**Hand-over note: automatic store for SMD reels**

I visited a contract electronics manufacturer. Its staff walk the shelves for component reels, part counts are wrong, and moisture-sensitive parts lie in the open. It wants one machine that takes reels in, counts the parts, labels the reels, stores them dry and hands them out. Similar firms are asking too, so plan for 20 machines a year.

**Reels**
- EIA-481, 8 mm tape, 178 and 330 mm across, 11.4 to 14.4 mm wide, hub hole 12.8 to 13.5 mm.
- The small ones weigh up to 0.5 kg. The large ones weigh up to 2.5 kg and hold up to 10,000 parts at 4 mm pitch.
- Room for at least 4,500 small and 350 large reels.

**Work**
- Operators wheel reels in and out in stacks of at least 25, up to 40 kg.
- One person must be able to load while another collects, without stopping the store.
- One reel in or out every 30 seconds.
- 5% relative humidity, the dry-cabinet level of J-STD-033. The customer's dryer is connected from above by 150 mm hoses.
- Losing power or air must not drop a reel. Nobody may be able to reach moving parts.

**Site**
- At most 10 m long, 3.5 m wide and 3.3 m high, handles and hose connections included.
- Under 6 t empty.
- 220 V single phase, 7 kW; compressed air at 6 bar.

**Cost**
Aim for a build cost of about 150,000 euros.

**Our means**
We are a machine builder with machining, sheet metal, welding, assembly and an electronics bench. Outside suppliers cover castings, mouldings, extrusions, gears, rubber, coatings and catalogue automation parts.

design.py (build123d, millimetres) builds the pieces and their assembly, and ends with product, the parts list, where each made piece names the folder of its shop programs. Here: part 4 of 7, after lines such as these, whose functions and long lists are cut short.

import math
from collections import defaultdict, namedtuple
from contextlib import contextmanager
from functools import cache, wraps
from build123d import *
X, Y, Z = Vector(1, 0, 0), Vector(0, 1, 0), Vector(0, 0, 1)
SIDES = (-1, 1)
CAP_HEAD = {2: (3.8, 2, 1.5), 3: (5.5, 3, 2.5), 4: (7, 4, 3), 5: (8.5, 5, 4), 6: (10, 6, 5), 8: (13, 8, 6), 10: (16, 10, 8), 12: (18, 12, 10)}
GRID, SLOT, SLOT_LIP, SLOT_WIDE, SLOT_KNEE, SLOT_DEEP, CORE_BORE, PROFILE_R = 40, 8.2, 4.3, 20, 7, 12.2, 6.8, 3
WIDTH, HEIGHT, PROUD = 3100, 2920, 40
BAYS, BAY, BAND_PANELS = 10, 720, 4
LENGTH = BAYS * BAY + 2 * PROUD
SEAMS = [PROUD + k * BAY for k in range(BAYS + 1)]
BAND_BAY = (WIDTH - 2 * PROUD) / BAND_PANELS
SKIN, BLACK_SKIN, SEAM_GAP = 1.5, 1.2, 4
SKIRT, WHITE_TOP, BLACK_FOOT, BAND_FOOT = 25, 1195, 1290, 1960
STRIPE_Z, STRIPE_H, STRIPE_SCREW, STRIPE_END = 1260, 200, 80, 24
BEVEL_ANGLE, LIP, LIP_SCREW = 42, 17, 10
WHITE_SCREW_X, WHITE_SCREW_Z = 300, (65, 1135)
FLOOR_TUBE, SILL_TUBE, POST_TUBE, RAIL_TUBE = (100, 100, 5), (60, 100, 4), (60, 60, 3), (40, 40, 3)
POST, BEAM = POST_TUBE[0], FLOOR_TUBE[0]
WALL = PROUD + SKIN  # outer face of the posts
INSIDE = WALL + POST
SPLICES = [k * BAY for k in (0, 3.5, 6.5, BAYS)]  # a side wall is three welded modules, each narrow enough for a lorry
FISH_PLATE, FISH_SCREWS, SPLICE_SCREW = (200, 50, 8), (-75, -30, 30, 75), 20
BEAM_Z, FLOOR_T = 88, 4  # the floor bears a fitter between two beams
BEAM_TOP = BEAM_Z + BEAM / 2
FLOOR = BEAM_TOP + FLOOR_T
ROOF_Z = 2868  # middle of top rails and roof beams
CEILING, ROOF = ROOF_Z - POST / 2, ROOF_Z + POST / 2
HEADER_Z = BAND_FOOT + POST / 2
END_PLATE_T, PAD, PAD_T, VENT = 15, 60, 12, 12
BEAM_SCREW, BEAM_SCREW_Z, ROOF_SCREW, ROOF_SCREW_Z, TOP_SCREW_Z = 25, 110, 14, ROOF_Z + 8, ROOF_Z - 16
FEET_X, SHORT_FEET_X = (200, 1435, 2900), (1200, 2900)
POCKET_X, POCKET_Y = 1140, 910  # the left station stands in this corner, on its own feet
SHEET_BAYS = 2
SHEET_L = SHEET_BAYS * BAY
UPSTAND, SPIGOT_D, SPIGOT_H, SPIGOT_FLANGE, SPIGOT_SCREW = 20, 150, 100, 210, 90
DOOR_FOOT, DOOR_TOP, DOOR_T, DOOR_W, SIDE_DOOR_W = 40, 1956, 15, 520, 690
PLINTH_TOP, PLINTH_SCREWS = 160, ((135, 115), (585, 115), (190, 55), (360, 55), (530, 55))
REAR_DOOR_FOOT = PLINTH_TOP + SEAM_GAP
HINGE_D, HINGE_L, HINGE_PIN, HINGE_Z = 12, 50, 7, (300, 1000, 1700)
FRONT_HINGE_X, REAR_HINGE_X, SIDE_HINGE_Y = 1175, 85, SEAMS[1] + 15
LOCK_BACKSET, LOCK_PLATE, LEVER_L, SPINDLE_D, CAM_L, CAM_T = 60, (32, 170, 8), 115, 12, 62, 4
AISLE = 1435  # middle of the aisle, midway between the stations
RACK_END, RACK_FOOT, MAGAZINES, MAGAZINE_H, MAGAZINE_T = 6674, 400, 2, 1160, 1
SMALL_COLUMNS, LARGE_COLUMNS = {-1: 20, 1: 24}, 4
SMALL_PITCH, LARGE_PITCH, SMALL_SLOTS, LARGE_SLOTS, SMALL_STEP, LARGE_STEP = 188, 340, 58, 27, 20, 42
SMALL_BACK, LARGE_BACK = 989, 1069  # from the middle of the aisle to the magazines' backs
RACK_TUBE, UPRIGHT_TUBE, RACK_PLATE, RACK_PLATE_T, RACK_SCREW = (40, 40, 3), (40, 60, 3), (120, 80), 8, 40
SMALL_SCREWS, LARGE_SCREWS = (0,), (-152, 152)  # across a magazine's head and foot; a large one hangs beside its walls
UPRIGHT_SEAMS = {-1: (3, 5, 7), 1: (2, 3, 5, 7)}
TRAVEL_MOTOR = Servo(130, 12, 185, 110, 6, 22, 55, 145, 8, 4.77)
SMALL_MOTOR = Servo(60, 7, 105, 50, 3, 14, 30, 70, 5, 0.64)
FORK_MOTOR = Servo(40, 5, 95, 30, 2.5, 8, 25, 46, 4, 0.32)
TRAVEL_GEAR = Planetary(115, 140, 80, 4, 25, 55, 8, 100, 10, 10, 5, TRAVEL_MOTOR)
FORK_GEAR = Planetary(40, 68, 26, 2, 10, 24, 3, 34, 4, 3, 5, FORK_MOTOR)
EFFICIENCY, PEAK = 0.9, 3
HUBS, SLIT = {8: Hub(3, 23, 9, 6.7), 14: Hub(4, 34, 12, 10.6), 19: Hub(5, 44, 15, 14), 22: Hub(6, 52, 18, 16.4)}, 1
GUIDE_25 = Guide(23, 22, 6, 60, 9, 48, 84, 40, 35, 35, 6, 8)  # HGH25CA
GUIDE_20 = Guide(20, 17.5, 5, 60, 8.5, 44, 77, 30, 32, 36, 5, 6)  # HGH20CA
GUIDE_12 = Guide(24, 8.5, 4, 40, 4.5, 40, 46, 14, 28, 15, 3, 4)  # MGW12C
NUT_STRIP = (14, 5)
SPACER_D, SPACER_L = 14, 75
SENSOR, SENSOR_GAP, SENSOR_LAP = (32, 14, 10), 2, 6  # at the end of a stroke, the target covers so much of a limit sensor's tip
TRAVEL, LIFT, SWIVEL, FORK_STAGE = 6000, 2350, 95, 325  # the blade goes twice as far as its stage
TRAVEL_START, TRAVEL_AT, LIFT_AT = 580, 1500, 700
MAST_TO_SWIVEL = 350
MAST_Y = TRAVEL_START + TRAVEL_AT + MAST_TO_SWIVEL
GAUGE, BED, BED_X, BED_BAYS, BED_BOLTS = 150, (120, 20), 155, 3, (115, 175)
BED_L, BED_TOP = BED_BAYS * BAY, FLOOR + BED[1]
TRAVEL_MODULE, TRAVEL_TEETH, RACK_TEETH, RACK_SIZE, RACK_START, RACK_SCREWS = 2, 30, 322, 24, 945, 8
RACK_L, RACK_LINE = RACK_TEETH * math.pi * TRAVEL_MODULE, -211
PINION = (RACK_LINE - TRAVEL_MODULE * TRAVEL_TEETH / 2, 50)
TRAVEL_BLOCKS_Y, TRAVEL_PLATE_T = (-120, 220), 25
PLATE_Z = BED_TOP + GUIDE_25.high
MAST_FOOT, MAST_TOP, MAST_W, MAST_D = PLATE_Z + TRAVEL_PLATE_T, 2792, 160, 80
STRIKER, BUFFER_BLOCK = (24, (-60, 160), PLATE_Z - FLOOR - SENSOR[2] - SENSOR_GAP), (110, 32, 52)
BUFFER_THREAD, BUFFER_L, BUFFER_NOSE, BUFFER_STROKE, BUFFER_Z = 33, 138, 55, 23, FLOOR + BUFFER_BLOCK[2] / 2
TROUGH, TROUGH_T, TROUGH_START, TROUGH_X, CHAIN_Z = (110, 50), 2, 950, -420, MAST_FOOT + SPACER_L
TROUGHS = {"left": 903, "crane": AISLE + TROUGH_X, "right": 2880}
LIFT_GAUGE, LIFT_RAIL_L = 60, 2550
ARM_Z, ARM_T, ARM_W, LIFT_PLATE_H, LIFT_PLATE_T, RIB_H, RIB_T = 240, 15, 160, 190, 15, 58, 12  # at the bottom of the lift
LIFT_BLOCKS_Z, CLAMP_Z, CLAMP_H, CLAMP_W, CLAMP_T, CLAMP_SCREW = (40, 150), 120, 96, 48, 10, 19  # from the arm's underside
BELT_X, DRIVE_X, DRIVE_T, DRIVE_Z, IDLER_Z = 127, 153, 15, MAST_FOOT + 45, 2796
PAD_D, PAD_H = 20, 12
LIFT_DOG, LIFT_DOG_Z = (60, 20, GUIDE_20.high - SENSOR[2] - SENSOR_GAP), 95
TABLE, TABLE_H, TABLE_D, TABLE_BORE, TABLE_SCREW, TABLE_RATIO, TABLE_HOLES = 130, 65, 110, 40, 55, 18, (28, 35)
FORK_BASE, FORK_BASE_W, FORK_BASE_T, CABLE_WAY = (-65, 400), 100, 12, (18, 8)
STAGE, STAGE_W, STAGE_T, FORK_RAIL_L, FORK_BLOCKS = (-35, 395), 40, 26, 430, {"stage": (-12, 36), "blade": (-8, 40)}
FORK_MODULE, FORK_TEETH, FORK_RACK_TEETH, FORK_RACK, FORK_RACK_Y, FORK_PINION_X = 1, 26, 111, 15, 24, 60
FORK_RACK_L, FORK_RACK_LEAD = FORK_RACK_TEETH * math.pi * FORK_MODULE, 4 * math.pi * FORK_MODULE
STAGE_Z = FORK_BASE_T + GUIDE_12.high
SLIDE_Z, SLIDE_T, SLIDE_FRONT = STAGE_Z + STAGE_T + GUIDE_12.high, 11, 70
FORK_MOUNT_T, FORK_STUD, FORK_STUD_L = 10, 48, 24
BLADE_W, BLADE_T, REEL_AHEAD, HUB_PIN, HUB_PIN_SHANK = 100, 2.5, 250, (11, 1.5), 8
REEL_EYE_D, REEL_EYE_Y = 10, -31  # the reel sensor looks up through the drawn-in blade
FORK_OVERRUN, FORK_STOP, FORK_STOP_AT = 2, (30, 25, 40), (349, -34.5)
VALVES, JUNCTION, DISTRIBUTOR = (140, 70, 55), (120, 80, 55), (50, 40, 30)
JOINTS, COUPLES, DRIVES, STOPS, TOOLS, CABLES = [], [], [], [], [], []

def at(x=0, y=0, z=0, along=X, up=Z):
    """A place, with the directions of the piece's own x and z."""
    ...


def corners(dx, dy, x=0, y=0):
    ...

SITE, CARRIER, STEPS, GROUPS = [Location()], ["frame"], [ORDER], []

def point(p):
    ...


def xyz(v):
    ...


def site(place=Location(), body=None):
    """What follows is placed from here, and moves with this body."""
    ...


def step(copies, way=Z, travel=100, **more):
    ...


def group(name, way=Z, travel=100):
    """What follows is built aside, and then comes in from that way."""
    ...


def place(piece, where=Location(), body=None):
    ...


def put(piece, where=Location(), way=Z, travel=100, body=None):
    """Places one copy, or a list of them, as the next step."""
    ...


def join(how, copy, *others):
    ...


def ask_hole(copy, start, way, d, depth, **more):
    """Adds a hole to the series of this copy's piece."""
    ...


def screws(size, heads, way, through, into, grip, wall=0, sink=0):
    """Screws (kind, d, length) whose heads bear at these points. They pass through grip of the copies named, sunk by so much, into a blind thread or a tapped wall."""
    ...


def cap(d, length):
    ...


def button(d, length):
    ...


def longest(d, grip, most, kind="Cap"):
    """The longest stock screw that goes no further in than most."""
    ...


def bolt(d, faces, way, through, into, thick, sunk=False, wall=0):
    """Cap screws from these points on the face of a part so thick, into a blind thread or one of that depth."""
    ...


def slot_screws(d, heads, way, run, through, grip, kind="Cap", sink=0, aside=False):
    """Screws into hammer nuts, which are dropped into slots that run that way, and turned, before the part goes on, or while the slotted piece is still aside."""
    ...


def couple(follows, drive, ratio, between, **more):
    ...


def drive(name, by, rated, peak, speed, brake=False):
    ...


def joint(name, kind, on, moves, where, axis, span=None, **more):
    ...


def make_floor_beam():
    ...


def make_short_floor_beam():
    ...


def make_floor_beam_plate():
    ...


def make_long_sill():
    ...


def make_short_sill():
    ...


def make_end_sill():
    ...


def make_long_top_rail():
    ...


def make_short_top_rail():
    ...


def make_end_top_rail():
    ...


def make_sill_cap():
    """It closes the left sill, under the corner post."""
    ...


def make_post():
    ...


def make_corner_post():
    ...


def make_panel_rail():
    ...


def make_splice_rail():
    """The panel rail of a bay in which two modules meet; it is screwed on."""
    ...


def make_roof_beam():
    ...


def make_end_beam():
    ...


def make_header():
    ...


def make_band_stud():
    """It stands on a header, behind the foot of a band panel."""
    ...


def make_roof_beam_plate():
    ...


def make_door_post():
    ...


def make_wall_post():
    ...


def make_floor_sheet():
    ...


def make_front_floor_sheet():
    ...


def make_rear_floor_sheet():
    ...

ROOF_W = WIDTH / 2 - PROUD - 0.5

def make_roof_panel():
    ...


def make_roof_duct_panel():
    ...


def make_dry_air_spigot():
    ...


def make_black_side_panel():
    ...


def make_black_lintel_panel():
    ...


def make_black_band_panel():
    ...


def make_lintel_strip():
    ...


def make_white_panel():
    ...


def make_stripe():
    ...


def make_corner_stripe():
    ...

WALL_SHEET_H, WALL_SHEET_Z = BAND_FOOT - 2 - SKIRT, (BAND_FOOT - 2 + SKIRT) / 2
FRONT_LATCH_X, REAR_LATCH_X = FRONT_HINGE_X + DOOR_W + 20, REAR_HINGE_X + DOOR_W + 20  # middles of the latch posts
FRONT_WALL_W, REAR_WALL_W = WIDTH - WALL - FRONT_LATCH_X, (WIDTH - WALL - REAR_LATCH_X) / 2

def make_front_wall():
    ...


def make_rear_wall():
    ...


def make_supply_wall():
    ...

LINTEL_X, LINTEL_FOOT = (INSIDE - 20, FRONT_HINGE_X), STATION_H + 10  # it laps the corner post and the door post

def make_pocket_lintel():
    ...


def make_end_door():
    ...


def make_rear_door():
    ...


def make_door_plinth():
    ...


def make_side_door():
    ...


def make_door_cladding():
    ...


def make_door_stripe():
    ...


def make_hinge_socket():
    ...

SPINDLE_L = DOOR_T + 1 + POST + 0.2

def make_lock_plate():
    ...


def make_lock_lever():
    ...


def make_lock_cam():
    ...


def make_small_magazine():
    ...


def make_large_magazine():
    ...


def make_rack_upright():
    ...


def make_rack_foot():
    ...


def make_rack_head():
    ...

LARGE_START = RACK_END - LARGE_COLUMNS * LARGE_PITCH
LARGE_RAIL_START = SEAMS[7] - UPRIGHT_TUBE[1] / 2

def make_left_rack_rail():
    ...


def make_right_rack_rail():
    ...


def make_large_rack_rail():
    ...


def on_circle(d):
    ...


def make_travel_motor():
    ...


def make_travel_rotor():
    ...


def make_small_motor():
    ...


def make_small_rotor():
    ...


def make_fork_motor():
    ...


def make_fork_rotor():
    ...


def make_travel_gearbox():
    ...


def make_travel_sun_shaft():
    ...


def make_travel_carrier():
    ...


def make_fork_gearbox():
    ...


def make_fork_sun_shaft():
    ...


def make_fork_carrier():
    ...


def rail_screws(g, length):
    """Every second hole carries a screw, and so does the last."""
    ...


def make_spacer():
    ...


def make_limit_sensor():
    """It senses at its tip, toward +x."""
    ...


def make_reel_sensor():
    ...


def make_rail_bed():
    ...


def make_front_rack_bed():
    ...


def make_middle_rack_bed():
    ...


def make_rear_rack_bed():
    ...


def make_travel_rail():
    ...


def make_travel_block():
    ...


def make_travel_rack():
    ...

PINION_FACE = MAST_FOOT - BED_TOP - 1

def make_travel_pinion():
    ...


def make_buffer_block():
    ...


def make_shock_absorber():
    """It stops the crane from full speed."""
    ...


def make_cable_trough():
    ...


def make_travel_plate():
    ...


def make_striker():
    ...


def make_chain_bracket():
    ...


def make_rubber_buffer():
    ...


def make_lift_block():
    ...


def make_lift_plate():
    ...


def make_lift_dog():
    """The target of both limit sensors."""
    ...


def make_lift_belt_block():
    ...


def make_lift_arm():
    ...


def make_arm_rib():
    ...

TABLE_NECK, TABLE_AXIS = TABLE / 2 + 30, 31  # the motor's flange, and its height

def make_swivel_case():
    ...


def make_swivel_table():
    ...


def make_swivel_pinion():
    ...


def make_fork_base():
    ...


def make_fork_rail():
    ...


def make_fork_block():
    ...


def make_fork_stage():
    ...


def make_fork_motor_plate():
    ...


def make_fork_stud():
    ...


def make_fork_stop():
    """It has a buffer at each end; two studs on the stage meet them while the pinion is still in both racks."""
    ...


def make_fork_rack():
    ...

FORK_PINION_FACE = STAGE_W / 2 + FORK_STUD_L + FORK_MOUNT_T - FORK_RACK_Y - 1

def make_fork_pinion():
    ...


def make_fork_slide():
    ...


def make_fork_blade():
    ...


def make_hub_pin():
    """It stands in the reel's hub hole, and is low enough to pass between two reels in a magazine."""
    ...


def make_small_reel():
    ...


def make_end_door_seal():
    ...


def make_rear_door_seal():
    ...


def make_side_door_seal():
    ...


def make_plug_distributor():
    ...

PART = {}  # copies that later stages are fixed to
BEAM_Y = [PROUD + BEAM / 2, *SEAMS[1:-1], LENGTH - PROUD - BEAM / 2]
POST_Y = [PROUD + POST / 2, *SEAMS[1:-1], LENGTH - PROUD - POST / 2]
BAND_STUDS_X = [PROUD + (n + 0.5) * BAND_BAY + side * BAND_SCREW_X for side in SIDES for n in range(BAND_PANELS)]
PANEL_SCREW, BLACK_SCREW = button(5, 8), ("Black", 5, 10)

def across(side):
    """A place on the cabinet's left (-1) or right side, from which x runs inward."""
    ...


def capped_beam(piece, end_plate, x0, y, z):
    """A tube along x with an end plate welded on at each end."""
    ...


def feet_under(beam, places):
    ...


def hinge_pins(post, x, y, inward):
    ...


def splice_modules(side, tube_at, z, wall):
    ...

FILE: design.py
def lay_out_wall(side):
    """Three welded modules, drilled after welding. Returns their pieces, and which sill and top rail lie at a y."""
    x, out, run = across(side), X * side, Y * -side
    middle, start = x(WALL + POST / 2), PROUD if side < 0 else LENGTH - PROUD
    module = lambda y: sum(abs(y - start) > splice for splice in SPLICES[1:-1])
    rail_at = lambda k, z: at(x(SKIN + RAIL_TUBE[0] / 2), SEAMS[k] + BAY / 2 - run.Y * (BAY / 2 - 10), z, -out, run)
    bays, sills, tops, posts, rails = [k for k in range(BAYS) if (side, k) != (-1, 1)], [], [], [None] * (BAYS + 1), {}
    for n, pieces in enumerate(((make_long_sill, make_long_top_rail), (make_short_sill, make_short_top_rail), (make_end_sill, make_end_top_rail))):
        with group("wall module", out, 400):
            y, mine = start + run.Y * SPLICES[n], [k for k in range(BAYS + 1) if module(POST_Y[k]) == n]
            sills.append(put(pieces[0], at(middle, y, BEAM_Z, -out, run)))
            for k in mine:
                posts[k] = place(make_corner_post if k in (0, BAYS) else make_post, at(middle, POST_Y[k], BEAM_TOP, -out))
            step([posts[k] for k in mine])
            tops.append(put(pieces[1], at(middle, y, ROOF_Z, -out, run)))
            for k in mine:
                join("weld", posts[k], sills[n], tops[n])
                if 0 < k < BAYS:
                    ask_hole(sills[n], (middle, POST_Y[k], BEAM_TOP), -Z, VENT, SILL_TUBE[2])
                if k in bays and k + 1 in mine:
                    rails[k] = put(make_panel_rail, [rail_at(k, z) for z in WHITE_SCREW_Z], out)
                    join("weld", rails[k][0], sills[n])
                    join("weld", rails[k][1], posts[k], posts[k + 1])
            if side < 0 and 1 in mine:
                hinge_pins(posts[1], WALL - HINGE_D / 2 - 2, SIDE_HINGE_Y, X)
                join("weld", sills[n], put(make_sill_cap, at(middle, PROUD, BEAM_Z, X, -Y), -Y))
                feet_under(sills[n], [(middle, SEAMS[0] + 200)])
            if side < 0 and BAYS in mine:
                hinge_pins(posts[BAYS], REAR_HINGE_X, LENGTH - PROUD + HINGE_D / 2 + 2, -Y)
    sill, top = (lambda y: sills[module(y)]), (lambda y: tops[module(y)])
    splice_modules(side, sill, BEAM_Z, SILL_TUBE[2])
    for k in (k for k in bays if k not in rails):
        rails[k], ends = put(make_splice_rail, [rail_at(k, z) for z in WHITE_SCREW_Z], out), (SEAMS[k] + SPLICE_SCREW, SEAMS[k + 1] - SPLICE_SCREW)
        for rail, z, into, wall in zip(rails[k], WHITE_SCREW_Z, ([sill(y) for y in ends], posts[k:k + 2]), (SILL_TUBE[2], POST_TUBE[2])):
            screws(cap(6, 10), [(x(WALL - RAIL_TUBE[2]), y, z) for y in ends], -out, [rail], into, RAIL_TUBE[2], wall, RAIL_TUBE[0])
    return dict(posts=posts, sill=sill, top=top, bays=bays, rails=[[rails[k][level] for k in bays] for level in (0, 1)])


def lay_out_frame():
    beams, headers, door_posts = [], {}, {}
    for k, y in enumerate(BEAM_Y):
        with group("floor beam", Z, 300):
            short = y < POCKET_Y
            beams.append(capped_beam(make_short_floor_beam if short else make_floor_beam, make_floor_beam_plate, POCKET_X if short else INSIDE, y, BEAM_Z))
            if k in (0, BAYS):
                posts = [(make_door_post, FRONT_HINGE_X + 10), (make_door_post, FRONT_LATCH_X)] if k == 0 else [(make_door_post, REAR_LATCH_X), (make_wall_post, REAR_LATCH_X + REAR_WALL_W)]
                door_posts[k] = [put(piece, at(x, POST_Y[k], BEAM_TOP, X if k == 0 else -X)) for piece, x in posts]
                with group("header"):
                    headers[k] = capped_beam(make_header, make_roof_beam_plate, INSIDE, POST_Y[k], HEADER_Z)
                    out = Y if k else -Y
                    PART["band studs", k] = put(make_band_stud, [at(x, POST_Y[k] + out.Y * POST / 2, HEADER_Z, X, out) for x in BAND_STUDS_X], out)
                    join("weld", headers[k][0], *PART["band studs", k])
                for post in door_posts[k]:
                    join("weld", post, beams[k][0], headers[k][0])
            if k == 0:
                hinge_pins(door_posts[0][0], FRONT_HINGE_X, PROUD - HINGE_D / 2 - 2, Y)
            feet_under(beams[k][0], [(x, y) for x in (SHORT_FEET_X if short else FEET_X)])
    walls = {}
    for side in SIDES:
        x, out, end = across(side), X * side, 1 if side < 0 else 2
        walls[side] = lay_out_wall(side)
        sill, posts = walls[side]["sill"], walls[side]["posts"]
        tied = [(k, dy) for k in range(BAYS + 1) for dy in (-BEAM_SCREW, BEAM_SCREW) if side > 0 or BEAM_Y[k] > POCKET_Y]
        screws(cap(12, 20), [(x(INSIDE - SILL_TUBE[2]), BEAM_Y[k] + dy, BEAM_SCREW_Z) for k, dy in tied], -out, [[sill(BEAM_Y[k]) for k, _ in tied]], [beams[k][end] for k, _ in tied], SILL_TUBE[2], END_PLATE_T, POST)
        for k, header in headers.items():
            screws(cap(8, 16), [(x(INSIDE - POST_TUBE[2]), POST_Y[k], HEADER_Z + dz) for dz in (-ROOF_SCREW, ROOF_SCREW)], -out, [posts[k]], header[end], POST_TUBE[2], END_PLATE_T, POST)
    count = BAYS // SHEET_BAYS
    last = put(make_rear_floor_sheet, [at(WIDTH / 2, SEAMS[-2], BEAM_TOP)], [Z * 10, Y * -200, Z * 3000])
    sheets = put(make_front_floor_sheet, [at(WIDTH / 2, SEAMS[1], BEAM_TOP)], Z, 300)
    sheets += put(make_floor_sheet, [at(WIDTH / 2, SEAMS[k], BEAM_TOP) for k in range(3, BAYS - 1, SHEET_BAYS)], Z, 300) + last
    spots = [(n, k, x, BEAM_Y[k] + dy) for n in range(count) for k, dy in ((2 * n, BEAM_SCREW), (2 * n + 2, -BEAM_SCREW))
             for x in ((160 if k else POCKET_X + 110), WIDTH - 160)]
    screws(button(6, 10), [(x, y, FLOOR) for _, _, x, y in spots], -Z, [[sheets[n] for n, *_ in spots]], [beams[k][0] for _, k, *_ in spots], FLOOR_T, FLOOR_TUBE[2])
    for side in SIDES:
        splice_modules(side, walls[side]["top"], ROOF_Z, POST_TUBE[2])
    PART.update(beams=[b[0] for b in beams], headers={k: h[0] for k, h in headers.items()}, door_posts=door_posts, walls=walls, sheets=sheets)


def floor_screws(size, spots, z, through, sink=0):
    """Screws that pass a foot and the floor sheet into the floor beams."""
    sheets = [PART["sheets"][int((point((x, y, 0)).Y - PROUD) // SHEET_L)] for x, y in spots]
    beams = [PART["beams"][round((point((x, y, 0)).Y - PROUD) / BAY)] for x, y in spots]
    return screws(size, [(x, y, z) for x, y in spots], -Z, [through, sheets], beams, z - BEAM_TOP, FLOOR_TUBE[2], sink)


def lay_out_roof_beams():
    beams = []
    for k, y in enumerate(POST_Y):
        with group("roof beam", Z, 200):
            beams.append(capped_beam(make_end_beam if k in (0, BAYS) else make_roof_beam, make_roof_beam_plate, INSIDE, y, ROOF_Z))
    for side in SIDES:
        tied = [(k, dy) for k in range(BAYS + 1) for dy in (-ROOF_SCREW, ROOF_SCREW)]
        screws(cap(8, 16), [(across(side)(INSIDE - POST_TUBE[2]), POST_Y[k] + dy, ROOF_SCREW_Z) for k, dy in tied], X * -side,
               [[PART["walls"][side]["top"](POST_Y[k]) for k, _ in tied]], [beams[k][1 if side < 0 else 2] for k, _ in tied], POST_TUBE[2], END_PLATE_T, POST)
    PART["roof"] = [b[0] for b in beams]


def hang_door(name, piece, seal, w, hinge, along, inward, post, swing, foot=DOOR_FOOT):
    """A leaf on lift-off hinges, with its lever lock; along runs from the hinge to the lock."""
    face, left, half = hinge + inward * (HINGE_D / 2 + 1 - DOOR_T), HINGE_D / 2 + 1, Z * (DOOR_TOP + foot) / 2
    middle, lock = (face + along * u + half for u in (left + w / 2, left + w - LOCK_BACKSET))
    join("glue", put(seal, at(*(middle - half + inward * (DOOR_T + 1)), Z, -inward), -inward), post)
    with site(body=name), group(name, [Z * (HINGE_L / 2 + 2), inward * -400]):
        leaf = put(piece, at(*middle, along, inward))
        join("weld", leaf, *put(make_hinge_socket, [at(*(hinge + Z * z), along) for z in HINGE_Z], -along))
        if piece is make_side_door:  # spot welds
            for cover, z in ((make_door_cladding, (DOOR_TOP - 2 + BLACK_FOOT) / 2), (make_door_stripe, (BLACK_FOOT + WHITE_TOP - 1) / 2)):
                join("weld", leaf, put(cover, at(middle.X, middle.Y, z, along, -inward), -inward))
        lock_plate, lever = place(make_lock_plate, at(*lock, along, -inward)), place(make_lock_lever, at(*lock, along, -inward), name + " lever")
        step([lock_plate, lever], -inward, 120)
        screws(button(4, 6), [lock + inward * SKIN + Z * dz for dz in (-65, 65)], -inward, [leaf], lock_plate, SKIN, LOCK_PLATE[2] - 1.5)
    with site(body=name + " lever"):
        cam = put(make_lock_cam, at(*(lock + inward * SPINDLE_L), along, inward), [inward * 100, along * -200, Z * HEIGHT])
        screws(button(5, 12), [lock + inward * (SPINDLE_L + CAM_T)], -inward, [], lever, 0.2)
    joint(name + " lever", "hinge", name, name + " lever", lock, Z.cross(along), (0, 90), holds_by=[lever, lock_plate])
    joint(name, "hinge", "frame", name, hinge + half, inward.cross(along), (0, swing), after={name + " lever": 90}, holds_by=[cam, post], lifts_off=True)


def lay_out_cladding():
    walls, reach = PART["walls"], HINGE_D / 2 + 2
    hang_door("side door", make_side_door, make_side_door_seal, SIDE_DOOR_W, Vector(WALL - reach, SIDE_HINGE_Y), Y, X, walls[-1]["posts"][2], 104)
    roofs = {}
    for side in SIDES:
        x = across(side)
        ducts = (1, 3) if side > 0 else ()
        roofs[side] = [place(make_roof_duct_panel if n in ducts else make_roof_panel, at(x(PROUD + ROOF_W / 2), SEAMS[2 * n + 1], ROOF, X * -side)) for n in range(BAYS // SHEET_BAYS)]
        step(roofs[side], Z, 200)
        spots = [(n, k, dy) for n in range(len(roofs[side])) for k, dy in ((2 * n, 16), (2 * n + 2, -16))]
        screws(PANEL_SCREW, [(x(WIDTH / 2 - 80), SEAMS[k] + dy, ROOF + SKIN) for _, k, dy in spots], -Z, [[roofs[side][n] for n, *_ in spots]], [PART["roof"][k] for _, k, _ in spots], SKIN, POST_TUBE[2])
        for n in ducts:
            middle = x(PROUD + ROOF_W / 2), SEAMS[2 * n + 1]
            spigot = put(make_dry_air_spigot, at(*middle, ROOF + SKIN))
            screws(PANEL_SCREW, [(middle[0] + dx, middle[1], ROOF + SKIN + 3) for dx in (-SPIGOT_SCREW, SPIGOT_SCREW)], -Z, [spigot, roofs[side][n]], PART["roof"][2 * n + 1], SKIN + 3, POST_TUBE[2])
    for side in SIDES:
        x, out, wall = across(side), X * side, walls[side]
        bays, posts, edges = wall["bays"], wall["posts"], ((0, LIP_SCREW), (1, -LIP_SCREW))
        backing = {k: place(make_corner_stripe if k in (0, BAYS - 1) else make_stripe, at(x(WALL), SEAMS[k] + BAY / 2, STRIPE_Z, Y if k == 0 else -Y, out)) for k in bays}
        step(backing.values(), out)
        spots = [(k, k + e, SEAMS[k + e] + dy) for k in bays for e, dy in edges]
        screws(PANEL_SCREW, [(x(PROUD), y, STRIPE_Z - STRIPE_SCREW) for *_, y in spots], -out, [[backing[k] for k, *_ in spots]], [posts[p] for _, p, _ in spots], SKIN, POST_TUBE[2])
        whites = put(make_white_panel, [at(x(0), SEAMS[k] + BAY / 2, (WHITE_TOP + SKIRT) / 2, Y * -side, -out) for k in bays], out)
        for rails, z in zip(wall["rails"], WHITE_SCREW_Z):
            screws(PANEL_SCREW, [(x(0), SEAMS[k] + BAY / 2 + dy, z) for dy in (-WHITE_SCREW_X, WHITE_SCREW_X) for k in bays], -out, [whites * 2], rails * 2, SKIN, RAIL_TUBE[2])
        if side < 0:
            backing[1] = put(make_lintel_strip, at(WALL, SEAMS[1] + BAY / 2, HEADER_Z, Y, out), out)
        blacks = [place(make_black_side_panel if k in bays else make_black_lintel_panel, at(x(0), SEAMS[k] + BAY / 2, BLACK_FOOT if k in bays else BAND_FOOT, Y * -side, -out)) for k in range(BAYS)]
        step(blacks, out)
        spots, lip = [(k, k + e, SEAMS[k + e] + dy) for k in range(BAYS) for e, dy in edges], x(PROUD - BLACK_SKIN)
        panels = [blacks[k] for k, *_ in spots]
        screws(BLACK_SCREW, [(lip, y, STRIPE_Z + STRIPE_SCREW if k in bays else HEADER_Z) for k, _, y in spots], -out, [panels, [backing[k] for k, *_ in spots]], [posts[p] for _, p, _ in spots], BLACK_SKIN + SKIN, POST_TUBE[2])
        screws(BLACK_SCREW, [(lip, y, TOP_SCREW_Z) for *_, y in spots], -out, [panels, [roofs[side][k // SHEET_BAYS] for k, *_ in spots]], [wall["top"](y) for *_, y in spots], BLACK_SKIN + SKIN, POST_TUBE[2])


def close_ends():
    reach, rear = HINGE_D / 2 + 2, LENGTH - PROUD
    hang_door("front door", make_end_door, make_end_door_seal, DOOR_W, Vector(FRONT_HINGE_X, PROUD - reach), X, Y, PART["door_posts"][0][1], 105)
    hang_door("rear door", make_rear_door, make_rear_door_seal, DOOR_W, Vector(REAR_HINGE_X, rear + reach), X, -Y, PART["door_posts"][BAYS][0], 176, REAR_DOOR_FOOT)
    plinth = put(make_door_plinth, at(0, rear + SKIN, 0, X, -Y), Y)
    screws(PANEL_SCREW, [(x, rear + SKIN, z) for x, z in PLINTH_SCREWS], -Y, [plinth], PART["beams"][BAYS], SKIN, FLOOR_TUBE[2])


def lay_out_bands():
    for k, out in ((0, -Y), (BAYS, Y)):
        y = 0 if k == 0 else LENGTH
        bands = put(make_black_band_panel, [at(PROUD + (n + 0.5) * BAND_BAY, y, BAND_FOOT, X * out.Y, -out) for n in range(BAND_PANELS)], out)
        spots = [(n, PROUD + (n + e) * BAND_BAY + dx) for n in range(BAND_PANELS) for e, dx in ((0, LIP_SCREW), (1, -LIP_SCREW))]
        for beam, z in ((PART["headers"][k], HEADER_Z), (PART["roof"][k], ROOF_Z)):
            low = lambda x: z if INSIDE < x < WIDTH - INSIDE else z - 60 if z > HEADER_Z else z + 60
            into = [beam if INSIDE < x < WIDTH - INSIDE else PART["walls"][-1 if x < INSIDE else 1]["posts"][k] for _, x in spots]
            screws(BLACK_SCREW, [(x, y - out.Y * (PROUD - BLACK_SKIN), low(x)) for _, x in spots], -out, [[bands[n] for n, _ in spots]], into, BLACK_SKIN, POST_TUBE[2])
        screws(BLACK_SCREW, [(x, y, HEADER_Z) for x in BAND_STUDS_X], -out, [bands * 2], PART["band studs", k], BLACK_SKIN)


def lay_out_end_walls():
    corner, (rear_latch, rear_middle) = PART["walls"][1]["posts"], PART["door_posts"][BAYS]
    for piece, x0, w, y, out, posts in ((make_front_wall, FRONT_LATCH_X, FRONT_WALL_W, PROUD, -Y, (PART["door_posts"][0][1], corner[0])),
                                        (make_rear_wall, REAR_LATCH_X, REAR_WALL_W, LENGTH - PROUD, Y, (rear_latch, rear_middle)),
                                        (make_supply_wall, REAR_LATCH_X + REAR_WALL_W, REAR_WALL_W, LENGTH - PROUD, Y, (rear_middle, corner[-1]))):
        PART[piece.piece] = sheet = put(piece, at(x0 + w / 2, y, WALL_SHEET_Z, X * -out.Y, out), out)
        spots = [(x, z, post) for x, post in zip((x0 + 15, x0 + w - 15), posts) for z in (220, 1060, 1900)]
        screws(PANEL_SCREW, [(x, y + out.Y * SKIN, z) for x, z, _ in spots], -out, [sheet], [post for *_, post in spots], SKIN, POST_TUBE[2])
    middle, top = sum(LINTEL_X) / 2, BAND_FOOT + POST
    lintel = put(make_pocket_lintel, at(middle, PROUD + POST, (top + LINTEL_FOOT) / 2, -X, Y), Y)
    screws(PANEL_SCREW, [(middle + dx, PROUD + POST + SKIN, HEADER_Z) for dx in (-400, 400)], -Y, [lintel], PART["headers"][0], SKIN, POST_TUBE[2])


# ---------------------------------------------------------------- layout: racks


def lay_out_racks():
    levels, half, heads = [RACK_FOOT + k * MAGAZINE_H for k in range(MAGAZINES + 1)], RACK_TUBE[0] / 2, []
    for side in SIDES:
        x, out, start = (lambda u: AISLE + side * u), X * side, LARGE_START - SMALL_COLUMNS[side] * SMALL_PITCH
        stands = [(x(SMALL_BACK + 3 * half), k) for k in UPRIGHT_SEAMS[side]] + [(x(LARGE_BACK + 3 * half), BAYS - 1)]
        with group("rack frame", Z, 3000):
            uprights = put(make_rack_upright, [at(u, SEAMS[k], FLOOR + RACK_PLATE_T) for u, k in stands])
            feet = put(make_rack_foot, [at(u, SEAMS[k], FLOOR) for u, k in stands], -Z)
            tops = put(make_rack_head, [at(u, SEAMS[k], CEILING - RACK_PLATE_T) for u, k in stands])
            small = put(make_left_rack_rail if side < 0 else make_right_rack_rail, [at(x(SMALL_BACK + half), start, z, X, Y) for z in levels], -out)
            large = put(make_large_rack_rail, [at(x(LARGE_BACK + half), LARGE_RAIL_START, z, out, Y) for z in levels], Y, 1700)
            for upright, foot, top in zip(uprights, feet, tops):
                join("weld", upright, foot, top, *(large if upright == uprights[-1] else small))
            join("weld", uprights[-2], *large)
        floor_screws(cap(8, 20), [(u + du, SEAMS[k] + BEAM_SCREW) for du in (-RACK_SCREW, RACK_SCREW) for u, k in stands], FLOOR + RACK_PLATE_T, feet * 2)
        heads += [(top, u, k) for top, (u, k) in zip(tops, stands)]
        for piece, rails, back, first, pitch, count, row in ((make_small_magazine, small, SMALL_BACK, start, SMALL_PITCH, SMALL_COLUMNS[side], SMALL_SCREWS),
                                                             (make_large_magazine, large, LARGE_BACK, LARGE_START, LARGE_PITCH, LARGE_COLUMNS, LARGE_SCREWS)):
            spots = [(first + (c + 0.5) * pitch, k) for c in range(count) for k in range(MAGAZINES)]
            copies = put(piece, [at(x(back), y, levels[k] + MAGAZINE_H / 2, Y * -side, -out) for y, k in spots], -out, 300)
            for up, dz in ((0, 10), (1, -10)):
                screws(PANEL_SCREW, [(x(back - MAGAZINE_T), y + dy, levels[k + up] + dz) for dy in row for y, k in spots], out, [copies * len(row)], [rails[k + up] for _, k in spots] * len(row), MAGAZINE_T, RACK_TUBE[2])
            PART[piece.piece, side] = copies
    PART["rack heads"] = heads


def tie_racks():
    spots = [(top, u + du, k) for top, u, k in PART["rack heads"] for du in (-RACK_SCREW, RACK_SCREW)]
    screws(cap(6, 14), [(u, SEAMS[k], CEILING - RACK_PLATE_T) for _, u, k in spots], Z, [[top for top, *_ in spots]], [PART["roof"][k] for *_, k in spots], RACK_PLATE_T, POST_TUBE[2])


# ---------------------------------------------------------------- layout: motors and guides

SOCKETS = {}  # where the cables end: name -> (body, place)


def socket(name, where):
    SOCKETS[name] = CARRIER[-1], SITE[-1] * where


def fit_motor(name, m, pieces, into, thread):
    """A servo motor with its flange on z = 0, on a body that has a thread so deep."""
    case, rotor = place(pieces[0]), place(pieces[1], body=name + " rotor")
    step([case, rotor], -Z, m.shaft_l + 20)
    bolt(m.screw, [(x, y, -m.flange_t) for x, y in on_circle(m.circle)], Z, [case], into, m.flange_t, wall=thread)
    joint(name + " rotor", "hinge", CARRIER[-1], name + " rotor", (0, 0, 0), Z)
    socket(name + " motor", at(0, m.flange / 2 + 14, -0.6 * m.length, X, Y))
    return case, rotor


def clamp_hub(shaft, size, z, hub, body, *around):
    """Draws a hub shut on a shaft along z; the key reaches its screw through the pieces around it."""
    d, _, _, offset = HUBS[size]
    with site(body=body):
        screws(longest(d, d, 2 * d), [(offset, d, z)], -Y, [hub, *around], hub, d + SLIT / 2, 4 * d, 11 * d)
    join("clamp", hub, shaft)


def fit_gearmotor(name, g, pieces, mount, thick, wheel, reach, phase=0):
    """Gearbox and motor behind a mount that lies from z = 0 to thick, and a wheel whose far face is at reach."""
    turn = Rot(0, 0, phase)
    with group(name + " gearmotor", -Z, g.shaft_l + 20):
        case, sun, carrier = place(pieces[0]), place(pieces[1], body=name + " rotor"), place(pieces[2], turn, name + " shaft")
        step([case, sun, carrier])
        with site(at(0, 0, -g.length)):
            motor = fit_motor(name, g.motor, pieces[3:], case, 2.5 * g.motor.screw)
            clamp_hub(motor[1], g.motor.shaft, g.motor.pilot_h + 1 + HUBS[g.motor.shaft].long / 2, sun, name + " rotor", case)
    bolt(g.screw, [(x, y, thick) for x, y in on_circle(g.circle)], -Z, [mount], case, thick, wall=2 * g.screw)
    with site(body=name + " shaft"):
        wheel = put(wheel, turn, Z, g.shaft_l + 5)
        grip, thread = reach - g.shaft_l, 2.5 * g.end_screw
        screws(longest(g.end_screw, grip, thread - 1), [(0, 0, reach)], -Z, [wheel], carrier, grip, thread)
    joint(name + " shaft", "hinge", CARRIER[-1], name + " shaft", (0, 0, 0), Z)
    return motor, wheel, lambda: couple(name + " rotor", name + " shaft", g.ratio, (sun, carrier), unit=True)


def fit_rail(piece, g, length, into=None, strip=None, wall=0):
    """A rail along x, screwed into a bed or into a nut strip that is slid into the slot under it."""
    if strip:
        into, wall = put(strip[0], at(0, 0, -SLOT_LIP), X * strip[1], length + strip[2]), NUT_STRIP[1]
    rail, seat = put(piece, way=Z, travel=40), g.rail_h - g.sink
    grip = seat + SLOT_LIP * bool(strip)
    size = longest(g.bolt, seat, SLOT_DEEP - 0.5 if strip else min(2 * g.bolt, wall - 0.5) if wall else 2 * g.bolt)
    screws(size, [(x, 0, seat) for x in rail_screws(g, length)], -Z, [], into, grip, wall)
    return rail


def block_screws(g, blocks, middles, through, thick, sunk=True):
    """Screws from a plate on z = 0 down into the blocks under these points; the rails run along x."""
    spots = [(copy, x, y) for copy, middle in zip(blocks, middles) for x, y in corners(g.along / 2, g.across / 2, *middle)]
    sink = g.screw + 0.5 if sunk else 0
    size = longest(g.screw, thick - sink, g.thread + 1)
    if size[2] - thick + sink > g.thread - 1:
        size = longest(g.screw, thick - sink, g.thread - 1)
    if sunk:
        sink = thick - size[2] + g.thread - 1
    screws(size, [(x, y, thick - sink) for _, x, y in spots], -Z, [through], [copy for copy, *_ in spots], thick - sink, g.thread, sink)


def fit_sensor(name, where, into=None, wall=0, piece=make_limit_sensor):
    """A sensor on z = 0, on a slot that runs along x or on a tapped face; its screw's head lies flush."""
    with site(where):
        sensor, head = put(piece, way=Z, travel=20), CAP_HEAD[4][1]
        if into:
            bolt(4, [(0, 0, SENSOR[2])], -Z, [sensor], into, SENSOR[2], head, wall)
        else:
            slot_screws(4, [(0, 0, SENSOR[2] - head)], -Z, X, [sensor], SENSOR[2] - head, sink=head)
        socket(name, at(-SENSOR[0] / 2, 0, SENSOR[2] / 2, Y, -X))


def limit_at(edge, way, tip):
    """The middle of a limit sensor for a target whose edge comes that way (1 or -1) up to here; tip is the way that the sensor points."""
    return edge - way * SENSOR_LAP / 2 - tip * (SENSOR[0] - SENSOR_LAP) / 2


# ---------------------------------------------------------------- layout: crane

BED_SEAMS = range(1, BAYS, BED_BAYS)
BED_SCREWS_Y = (BEAM_SCREW, BAY + BEAM_SCREW, 2 * BAY + BEAM_SCREW, BED_L - BEAM_SCREW)


def lay_out_track():
    rack_beds, racks = [], []
    for side, pieces in ((-1, (make_front_rack_bed, make_middle_rack_bed, make_rear_rack_bed)), (1, [make_rail_bed] * 3)):
        for k, piece in zip(BED_SEAMS, pieces):
            with site(at(AISLE, SEAMS[k])):
                bar = put(piece, at(side * BED_X, 0, FLOOR))
                floor_screws(("Sunk", 8, 30), [(side * x, y) for x in BED_BOLTS for y in BED_SCREWS_Y], BED_TOP, bar)
                with site(at(side * GAUGE, 0, BED_TOP, Y)):
                    fit_rail(make_travel_rail, GUIDE_25, BED_L, bar, wall=BED[1])
                rack_beds += [bar] * (side < 0)
    for k in range(3):
        start = RACK_START + k * RACK_L
        racks.append(put(make_travel_rack, at(AISLE + RACK_LINE, start, BED_TOP, Y)))
        ys = [start + (n + 0.5) * RACK_L / RACK_SCREWS for n in range(RACK_SCREWS)]
        bolt(6, [(AISLE + RACK_LINE + 13, y, BED_TOP + RACK_SIZE) for y in ys], -Z, [racks[-1]], [rack_beds[int((y - SEAMS[1]) // BED_L)] for y in ys], RACK_SIZE, True, BED[1])
    buffers = []
    for name, y, way, tip in (("travel front limit", SEAMS[1] + BEAM_SCREW, Y, STRIKER[1][0] - TRAVEL_AT), ("travel rear limit", BEAM_Y[-1] - BEAM_SCREW, -Y, STRIKER[1][1] + TRAVEL - TRAVEL_AT)):
        fit_sensor(name, at(AISLE, limit_at(MAST_Y + tip, -way.Y, way.Y), FLOOR, way), PART["sheets"][0 if way.Y > 0 else -1], FLOOR_T + 0.5)
        with group("buffer"):
            holder = put(make_buffer_block, at(AISLE, y - way.Y * BUFFER_BLOCK[1] / 2, FLOOR, -X * way.Y, way))
            ask_hole(holder, (AISLE, y - way.Y * BUFFER_BLOCK[1] / 2, BUFFER_Z), way, BUFFER_THREAD, BUFFER_BLOCK[1], tap=True)
            buffers.append(put(make_shock_absorber, at(AISLE, MAST_Y + tip, BUFFER_Z, X, way), way, 150))
        floor_screws(cap(8, 55), [(AISLE + dx, y) for dx in (-42, 42)], FLOOR + BUFFER_BLOCK[2] - 10, holder, 10)
    for x in TROUGHS.values():
        starts = [k * SHEET_L for k in range(4)]
        troughs = put(make_cable_trough, [at(x, TROUGH_START + y + SHEET_L / 2, FLOOR) for y in starts])
        floor_screws(button(6, 12), [(x + 35, SEAMS[k] + BEAM_SCREW + y) for k in (2, 3) for y in starts], FLOOR + TROUGH_T, troughs * 2)
    PART.update(rack=racks[int((MAST_Y + PINION[1] - RACK_START) // RACK_L)], buffers=buffers)

def lay_out_fork(table):
    g, rack_y = GUIDE_12, FORK_RACK_Y + FORK_RACK / 2
    axis_z, rack_screws = STAGE_Z + STAGE_T / 2, (40, FORK_RACK_L / 2, FORK_RACK_L - 40)
    with group("fork base", Z, 40):
        base, start = put(make_fork_base), FORK_PINION_X - FORK_RACK_LEAD
        with site(at(STAGE[0], 0, FORK_BASE_T)):
            fit_rail(make_fork_rail, g, FORK_RAIL_L, base, wall=FORK_BASE_T)
        lower = put(make_fork_rack, at(start, FORK_RACK_Y + FORK_RACK, axis_z - FORK_TEETH * FORK_MODULE / 2, X, -Y))
        bolt(4, [(start + x, rack_y, 0) for x in rack_screws], Z, [base], lower, FORK_BASE_T, True, 9)
        with site(at(*FORK_STOP_AT)):
            with group("fork stop", Z, 40):
                stop, half = put(make_fork_stop, at(0, 0, FORK_BASE_T)), FORK_STOP[0] / 2
                buffers = [put(make_rubber_buffer, at(s * half, 0, axis_z, Y, X * s), X * s, 20) for s in SIDES]
                ask_hole(stop, (-half, 0, axis_z), X, 6, FORK_STOP[0], tap=True)
            bolt(5, [(s * 8, 0, 0) for s in SIDES], Z, [base], stop, FORK_BASE_T, True)
    bolt(5, [(x, y, FORK_BASE_T) for x, y in corners(*TABLE_HOLES)], -Z, [base], table, FORK_BASE_T, True, 10)
    beside = -(g.block_w + SENSOR[1]) / 2 - SENSOR_GAP
    fit_sensor("fork home", at(limit_at(FORK_BLOCKS["stage"][0] - 0.35 * g.block_l, -1, 1), beside, FORK_BASE_T), base, FORK_BASE_T)
    fit_sensor("reel on fork", at(REEL_AHEAD - SENSOR[0] / 2 + SENSOR_LAP, REEL_EYE_Y, FORK_BASE_T), base, FORK_BASE_T, make_reel_sensor)
    with site(body="fork stage"):
        blocks = [put(make_fork_block, at(x, 0, FORK_BASE_T), X, FORK_RAIL_L + 30) for x in FORK_BLOCKS["stage"]]
        stage = put(make_fork_stage, at(0, 0, STAGE_Z))
        with site(at(0, 0, STAGE_Z)):
            block_screws(g, blocks, [(x, 0) for x in FORK_BLOCKS["stage"]], stage, STAGE_T)
        with site(at(STAGE[0], 0, STAGE_Z + STAGE_T)):
            fit_rail(make_fork_rail, g, FORK_RAIL_L, stage)
        clear = half + PAD_H + FORK_OVERRUN + SPACER_D / 2
        dogs_x = FORK_STOP_AT[0] - clear - FORK_STAGE, FORK_STOP_AT[0] + clear
        dogs = put(make_fork_stud, [at(x, -STAGE_W / 2, axis_z, X, -Y) for x in dogs_x], -Y, 40)
        screws(cap(5, 40), [(x, -STAGE_W / 2 - FORK_STUD_L, axis_z) for x in dogs_x], Y, [], stage, FORK_STUD_L)
        with site(at(FORK_PINION_X, STAGE_W / 2 + FORK_STUD_L + FORK_MOUNT_T, axis_z, X, -Y)):
            studs = put(make_fork_stud, [at(s * FORK_STUD, 0, FORK_MOUNT_T) for s in SIDES], -Z, 40)
            with group("fork drive", -Z, 60):
                mount = put(make_fork_motor_plate)
                motor, pinion, gearing = fit_gearmotor("fork", FORK_GEAR, (make_fork_gearbox, make_fork_sun_shaft, make_fork_carrier, make_fork_motor, make_fork_rotor),
                                                       mount, FORK_MOUNT_T, make_fork_pinion, FORK_PINION_FACE, 90)
            bolt(5, [(s * FORK_STUD, 0, 0) for s in SIDES], Z, [mount], stage, FORK_MOUNT_T + FORK_STUD_L)
    with site(body="blade"):
        blocks = [put(make_fork_block, at(x, 0, STAGE_Z + STAGE_T), X, FORK_RAIL_L + 30) for x in FORK_BLOCKS["blade"]]
        with group("fork slide", Z, 40):
            slide = put(make_fork_slide, at(0, 0, SLIDE_Z))
            start = FORK_PINION_X + FORK_RACK_LEAD
            upper = put(make_fork_rack, at(start, FORK_RACK_Y + FORK_RACK, axis_z + FORK_TEETH * FORK_MODULE / 2, -X, -Y), -Z)
            bolt(4, [(start - x, rack_y, SLIDE_Z + SLIDE_T) for x in rack_screws], -Z, [slide], upper, SLIDE_T, True, 9)
        with site(at(0, 0, SLIDE_Z)):
            block_screws(g, blocks, [(x, 0) for x in FORK_BLOCKS["blade"]], slide, SLIDE_T)
        with group("blade", Z, 40):
            blade, top = put(make_fork_blade, at(0, 0, SLIDE_Z + SLIDE_T)), SLIDE_Z + SLIDE_T + BLADE_T
            join("weld", put(make_hub_pin, at(REEL_AHEAD, 0, top), Z, 20), blade)  # from below, in the hole
        screws(("Sunk", 3, 10), [(x, y, top) for x, y in corners(24, 28, 36)], -Z, [blade], slide, BLADE_T, SLIDE_T)
        join("rests", put(make_small_reel, at(REEL_AHEAD, 0, top), Z, 20), blade)
        TOOLS.append({"on": blade, "at": xyz(point((REEL_AHEAD, 0, top))), "payload_kg": 3})
    radius, span = FORK_TEETH * FORK_MODULE / 2, (-FORK_OVERRUN, FORK_STAGE + FORK_OVERRUN)
    joint("fork", "slide", "swivel", "fork stage", (0, 0, STAGE_Z), X, span)
    joint("blade", "slide", "fork stage", "blade", (0, 0, SLIDE_Z), X, span)
    STOPS.extend({"joint": "fork", "at": end, "between": [dog, buffer]} for end, dog, buffer in zip(span[::-1], dogs, buffers))
    couple("fork shaft", "fork", -math.degrees(1 / radius), (pinion, lower), unit=True)
    couple("blade", "fork shaft", -math.radians(radius), (upper, pinion), unit=True)
    gearing()
    force = FORK_MOTOR.torque * FORK_GEAR.ratio * EFFICIENCY * 1000 / radius
    drive("fork", motor, force, PEAK * force, 350)


def lay_out_swivel(arm):
    with group("swivel unit"):
        case, table = place(make_swivel_case), place(make_swivel_table, body="swivel")
        with site(at(0, TABLE_NECK, TABLE_AXIS, -X, -Y)):
            pinion = place(make_swivel_pinion, body="swivel rotor")
            step([case, table, pinion])
            motor = fit_motor("swivel", SMALL_MOTOR, (make_small_motor, make_small_rotor), case, 12)
            clamp_hub(motor[1], SMALL_MOTOR.shaft, SMALL_MOTOR.pilot_h + 7, pinion, "swivel rotor", case)
    bolt(6, [(x, y, 14) for x, y in corners(TABLE_SCREW, TABLE_SCREW)], -Z, [case], arm, 14, wall=ARM_T)
    with site(at(0, 0, TABLE_H, -Y), "swivel"):
        lay_out_fork(table)
    joint("swivel", "hinge", "lift", "swivel", (0, 0, TABLE_H), Z, (-SWIVEL, SWIVEL))
    couple("swivel rotor", "swivel", TABLE_RATIO, (pinion, table), unit=True)
    torque = SMALL_MOTOR.torque * TABLE_RATIO * EFFICIENCY
    drive("swivel", motor, torque, PEAK * torque, 180)


def lay_out_lift_carriage():
    g, back, front = GUIDE_20, -GUIDE_20.high, -GUIDE_20.high - LIFT_PLATE_T
    middles, blocks = [(z, s * LIFT_GAUGE) for z in LIFT_BLOCKS_Z for s in SIDES], []
    for pair in (middles[:2], middles[2:]):
        blocks += put(make_lift_block, [at(-x, 0, z, Z, -Y) for z, x in pair], Z, LIFT_RAIL_L - LIFT_AT + 50)
    with group("lift carriage", -Y, 60):
        arm = put(make_lift_arm, at(0, -MAST_TO_SWIVEL, 0))
        ribs = put(make_arm_rib, [at(s * LIFT_GAUGE + RIB_T / 2, front, ARM_T, -Y, -X) for s in SIDES])
        bolt(6, [(s * LIFT_GAUGE, front - y, 0) for y in (45, 130) for s in SIDES], Z, [arm], ribs * 2, ARM_T, True)
        face = put(make_lift_plate, at(0, back, 0, X, -Y), Y)
        bolt(6, [(x, back, ARM_T / 2) for x in (-20, 20)], -Y, [face], arm, LIFT_PLATE_T, True)
        bolt(6, [(s * LIFT_GAUGE, back, ARM_T + z) for z in (12, RIB_H - 12) for s in SIDES], -Y, [face], ribs * 2, LIFT_PLATE_T, True)
        holder = put(make_lift_belt_block, at(BELT_X, back, CLAMP_Z, -X, Y), Y)
        bolt(6, [(BELT_X + dx, front, CLAMP_Z) for dx in (-10, 10)], Y, [face], holder, LIFT_PLATE_T)
        dog = put(make_lift_dog, at(0, back, LIFT_DOG_Z, -X, Y), Y)
        bolt(5, [(s * GRID / 2, front, LIFT_DOG_Z) for s in SIDES], Y, [face], dog, LIFT_PLATE_T, wall=LIFT_DOG[2])
    with site(at(0, back, 0, Z, -Y)):
        block_screws(g, blocks, middles, face, LIFT_PLATE_T)
    with site(at(-120, front, LIFT_PLATE_H - 25, X, -Y)):
        box = put(make_plug_distributor, way=Z, travel=30)
        screws(cap(4, 35), [(s * 16, 6, DISTRIBUTOR[2] - 5) for s in SIDES], -Z, [box], face, DISTRIBUTOR[2] - 5, LIFT_PLATE_T, 5)
        for k, (x, z) in enumerate(((-13, 15), (6, 7), (6, 22), (18, 7), (18, 22))):
            socket(f"lift plug {k}", at(x, -DISTRIBUTOR[1] / 2, z, X, -Y))
    with site(at(0, -MAST_TO_SWIVEL, ARM_T)):
        lay_out_swivel(arm)
    return face, holder


def lay_out_crane():
    g, mid = GUIDE_25, MAST_D / 2
    with site(at(AISLE, MAST_Y), "travel"):
        middles, blocks = [(y, s * GAUGE) for y in TRAVEL_BLOCKS_Y[::-1] for s in SIDES], []
        for pair in (middles[:2], middles[2:]):
            blocks += put(make_travel_block, [at(-x, y, BED_TOP, Y) for y, x in pair], -Y, MAST_Y + pair[0][0] - SEAMS[1] + g.block_l)
        with group("crane", Z, 3000):
            deck = put(make_travel_plate, at(0, 0, PLATE_Z))
            with site(at(*PINION, MAST_FOOT, -X, -Z)):
                phase = math.degrees((MAST_Y + PINION[1] - RACK_START) % (math.pi * TRAVEL_MODULE) / (TRAVEL_MODULE * TRAVEL_TEETH / 2))
                motor, pinion, gearing = fit_gearmotor("travel", TRAVEL_GEAR, (make_travel_gearbox, make_travel_sun_shaft, make_travel_carrier, make_travel_motor, make_travel_rotor),
                                                       deck, TRAVEL_PLATE_T, make_travel_pinion, PINION_FACE, phase)
            lay_out_mast(deck)
            striker = put(make_striker, at(0, 0, PLATE_Z - STRIKER[2]), -Z)
            screws(cap(8, 55), [(0, y, PLATE_Z - STRIKER[2] + 12) for y in (-10, 130)], Z, [striker], deck, STRIKER[2] - 12, TRAVEL_PLATE_T, 12)
            posts = [(PINION[0] + dx, 200) for dx in (-50, 0)]
            put(make_spacer, [at(x, y, MAST_FOOT) for x, y in posts])
            bracket = put(make_chain_bracket, at(0, 200, CHAIN_Z))
            screws(cap(6, 90), [(x, y, CHAIN_Z + 4) for x, y in posts], -Z, [bracket], deck, SPACER_L + 4, TRAVEL_PLATE_T)
            fit_plug_box("crane box", at(0, 222, MAST_FOOT), deck, 0)
        with site(at(0, 0, PLATE_Z, Y)):
            block_screws(g, blocks, middles, deck, TRAVEL_PLATE_T)
        radius = TRAVEL_MODULE * TRAVEL_TEETH / 2
        joint("travel", "slide", "frame", "travel", (0, mid, PLATE_Z), Y, (-TRAVEL_AT, TRAVEL - TRAVEL_AT))
        couple("travel shaft", "travel", math.degrees(1 / radius), (pinion, PART["rack"]), unit=True)
        gearing()
        force = TRAVEL_MOTOR.torque * TRAVEL_GEAR.ratio * EFFICIENCY * 1000 / radius
        drive("travel", motor, force, PEAK * force, 1500, True)
        STOPS.extend({"joint": "travel", "at": end, "between": [striker, buffer]} for end, buffer in zip((-TRAVEL_AT, TRAVEL - TRAVEL_AT), PART["buffers"]))
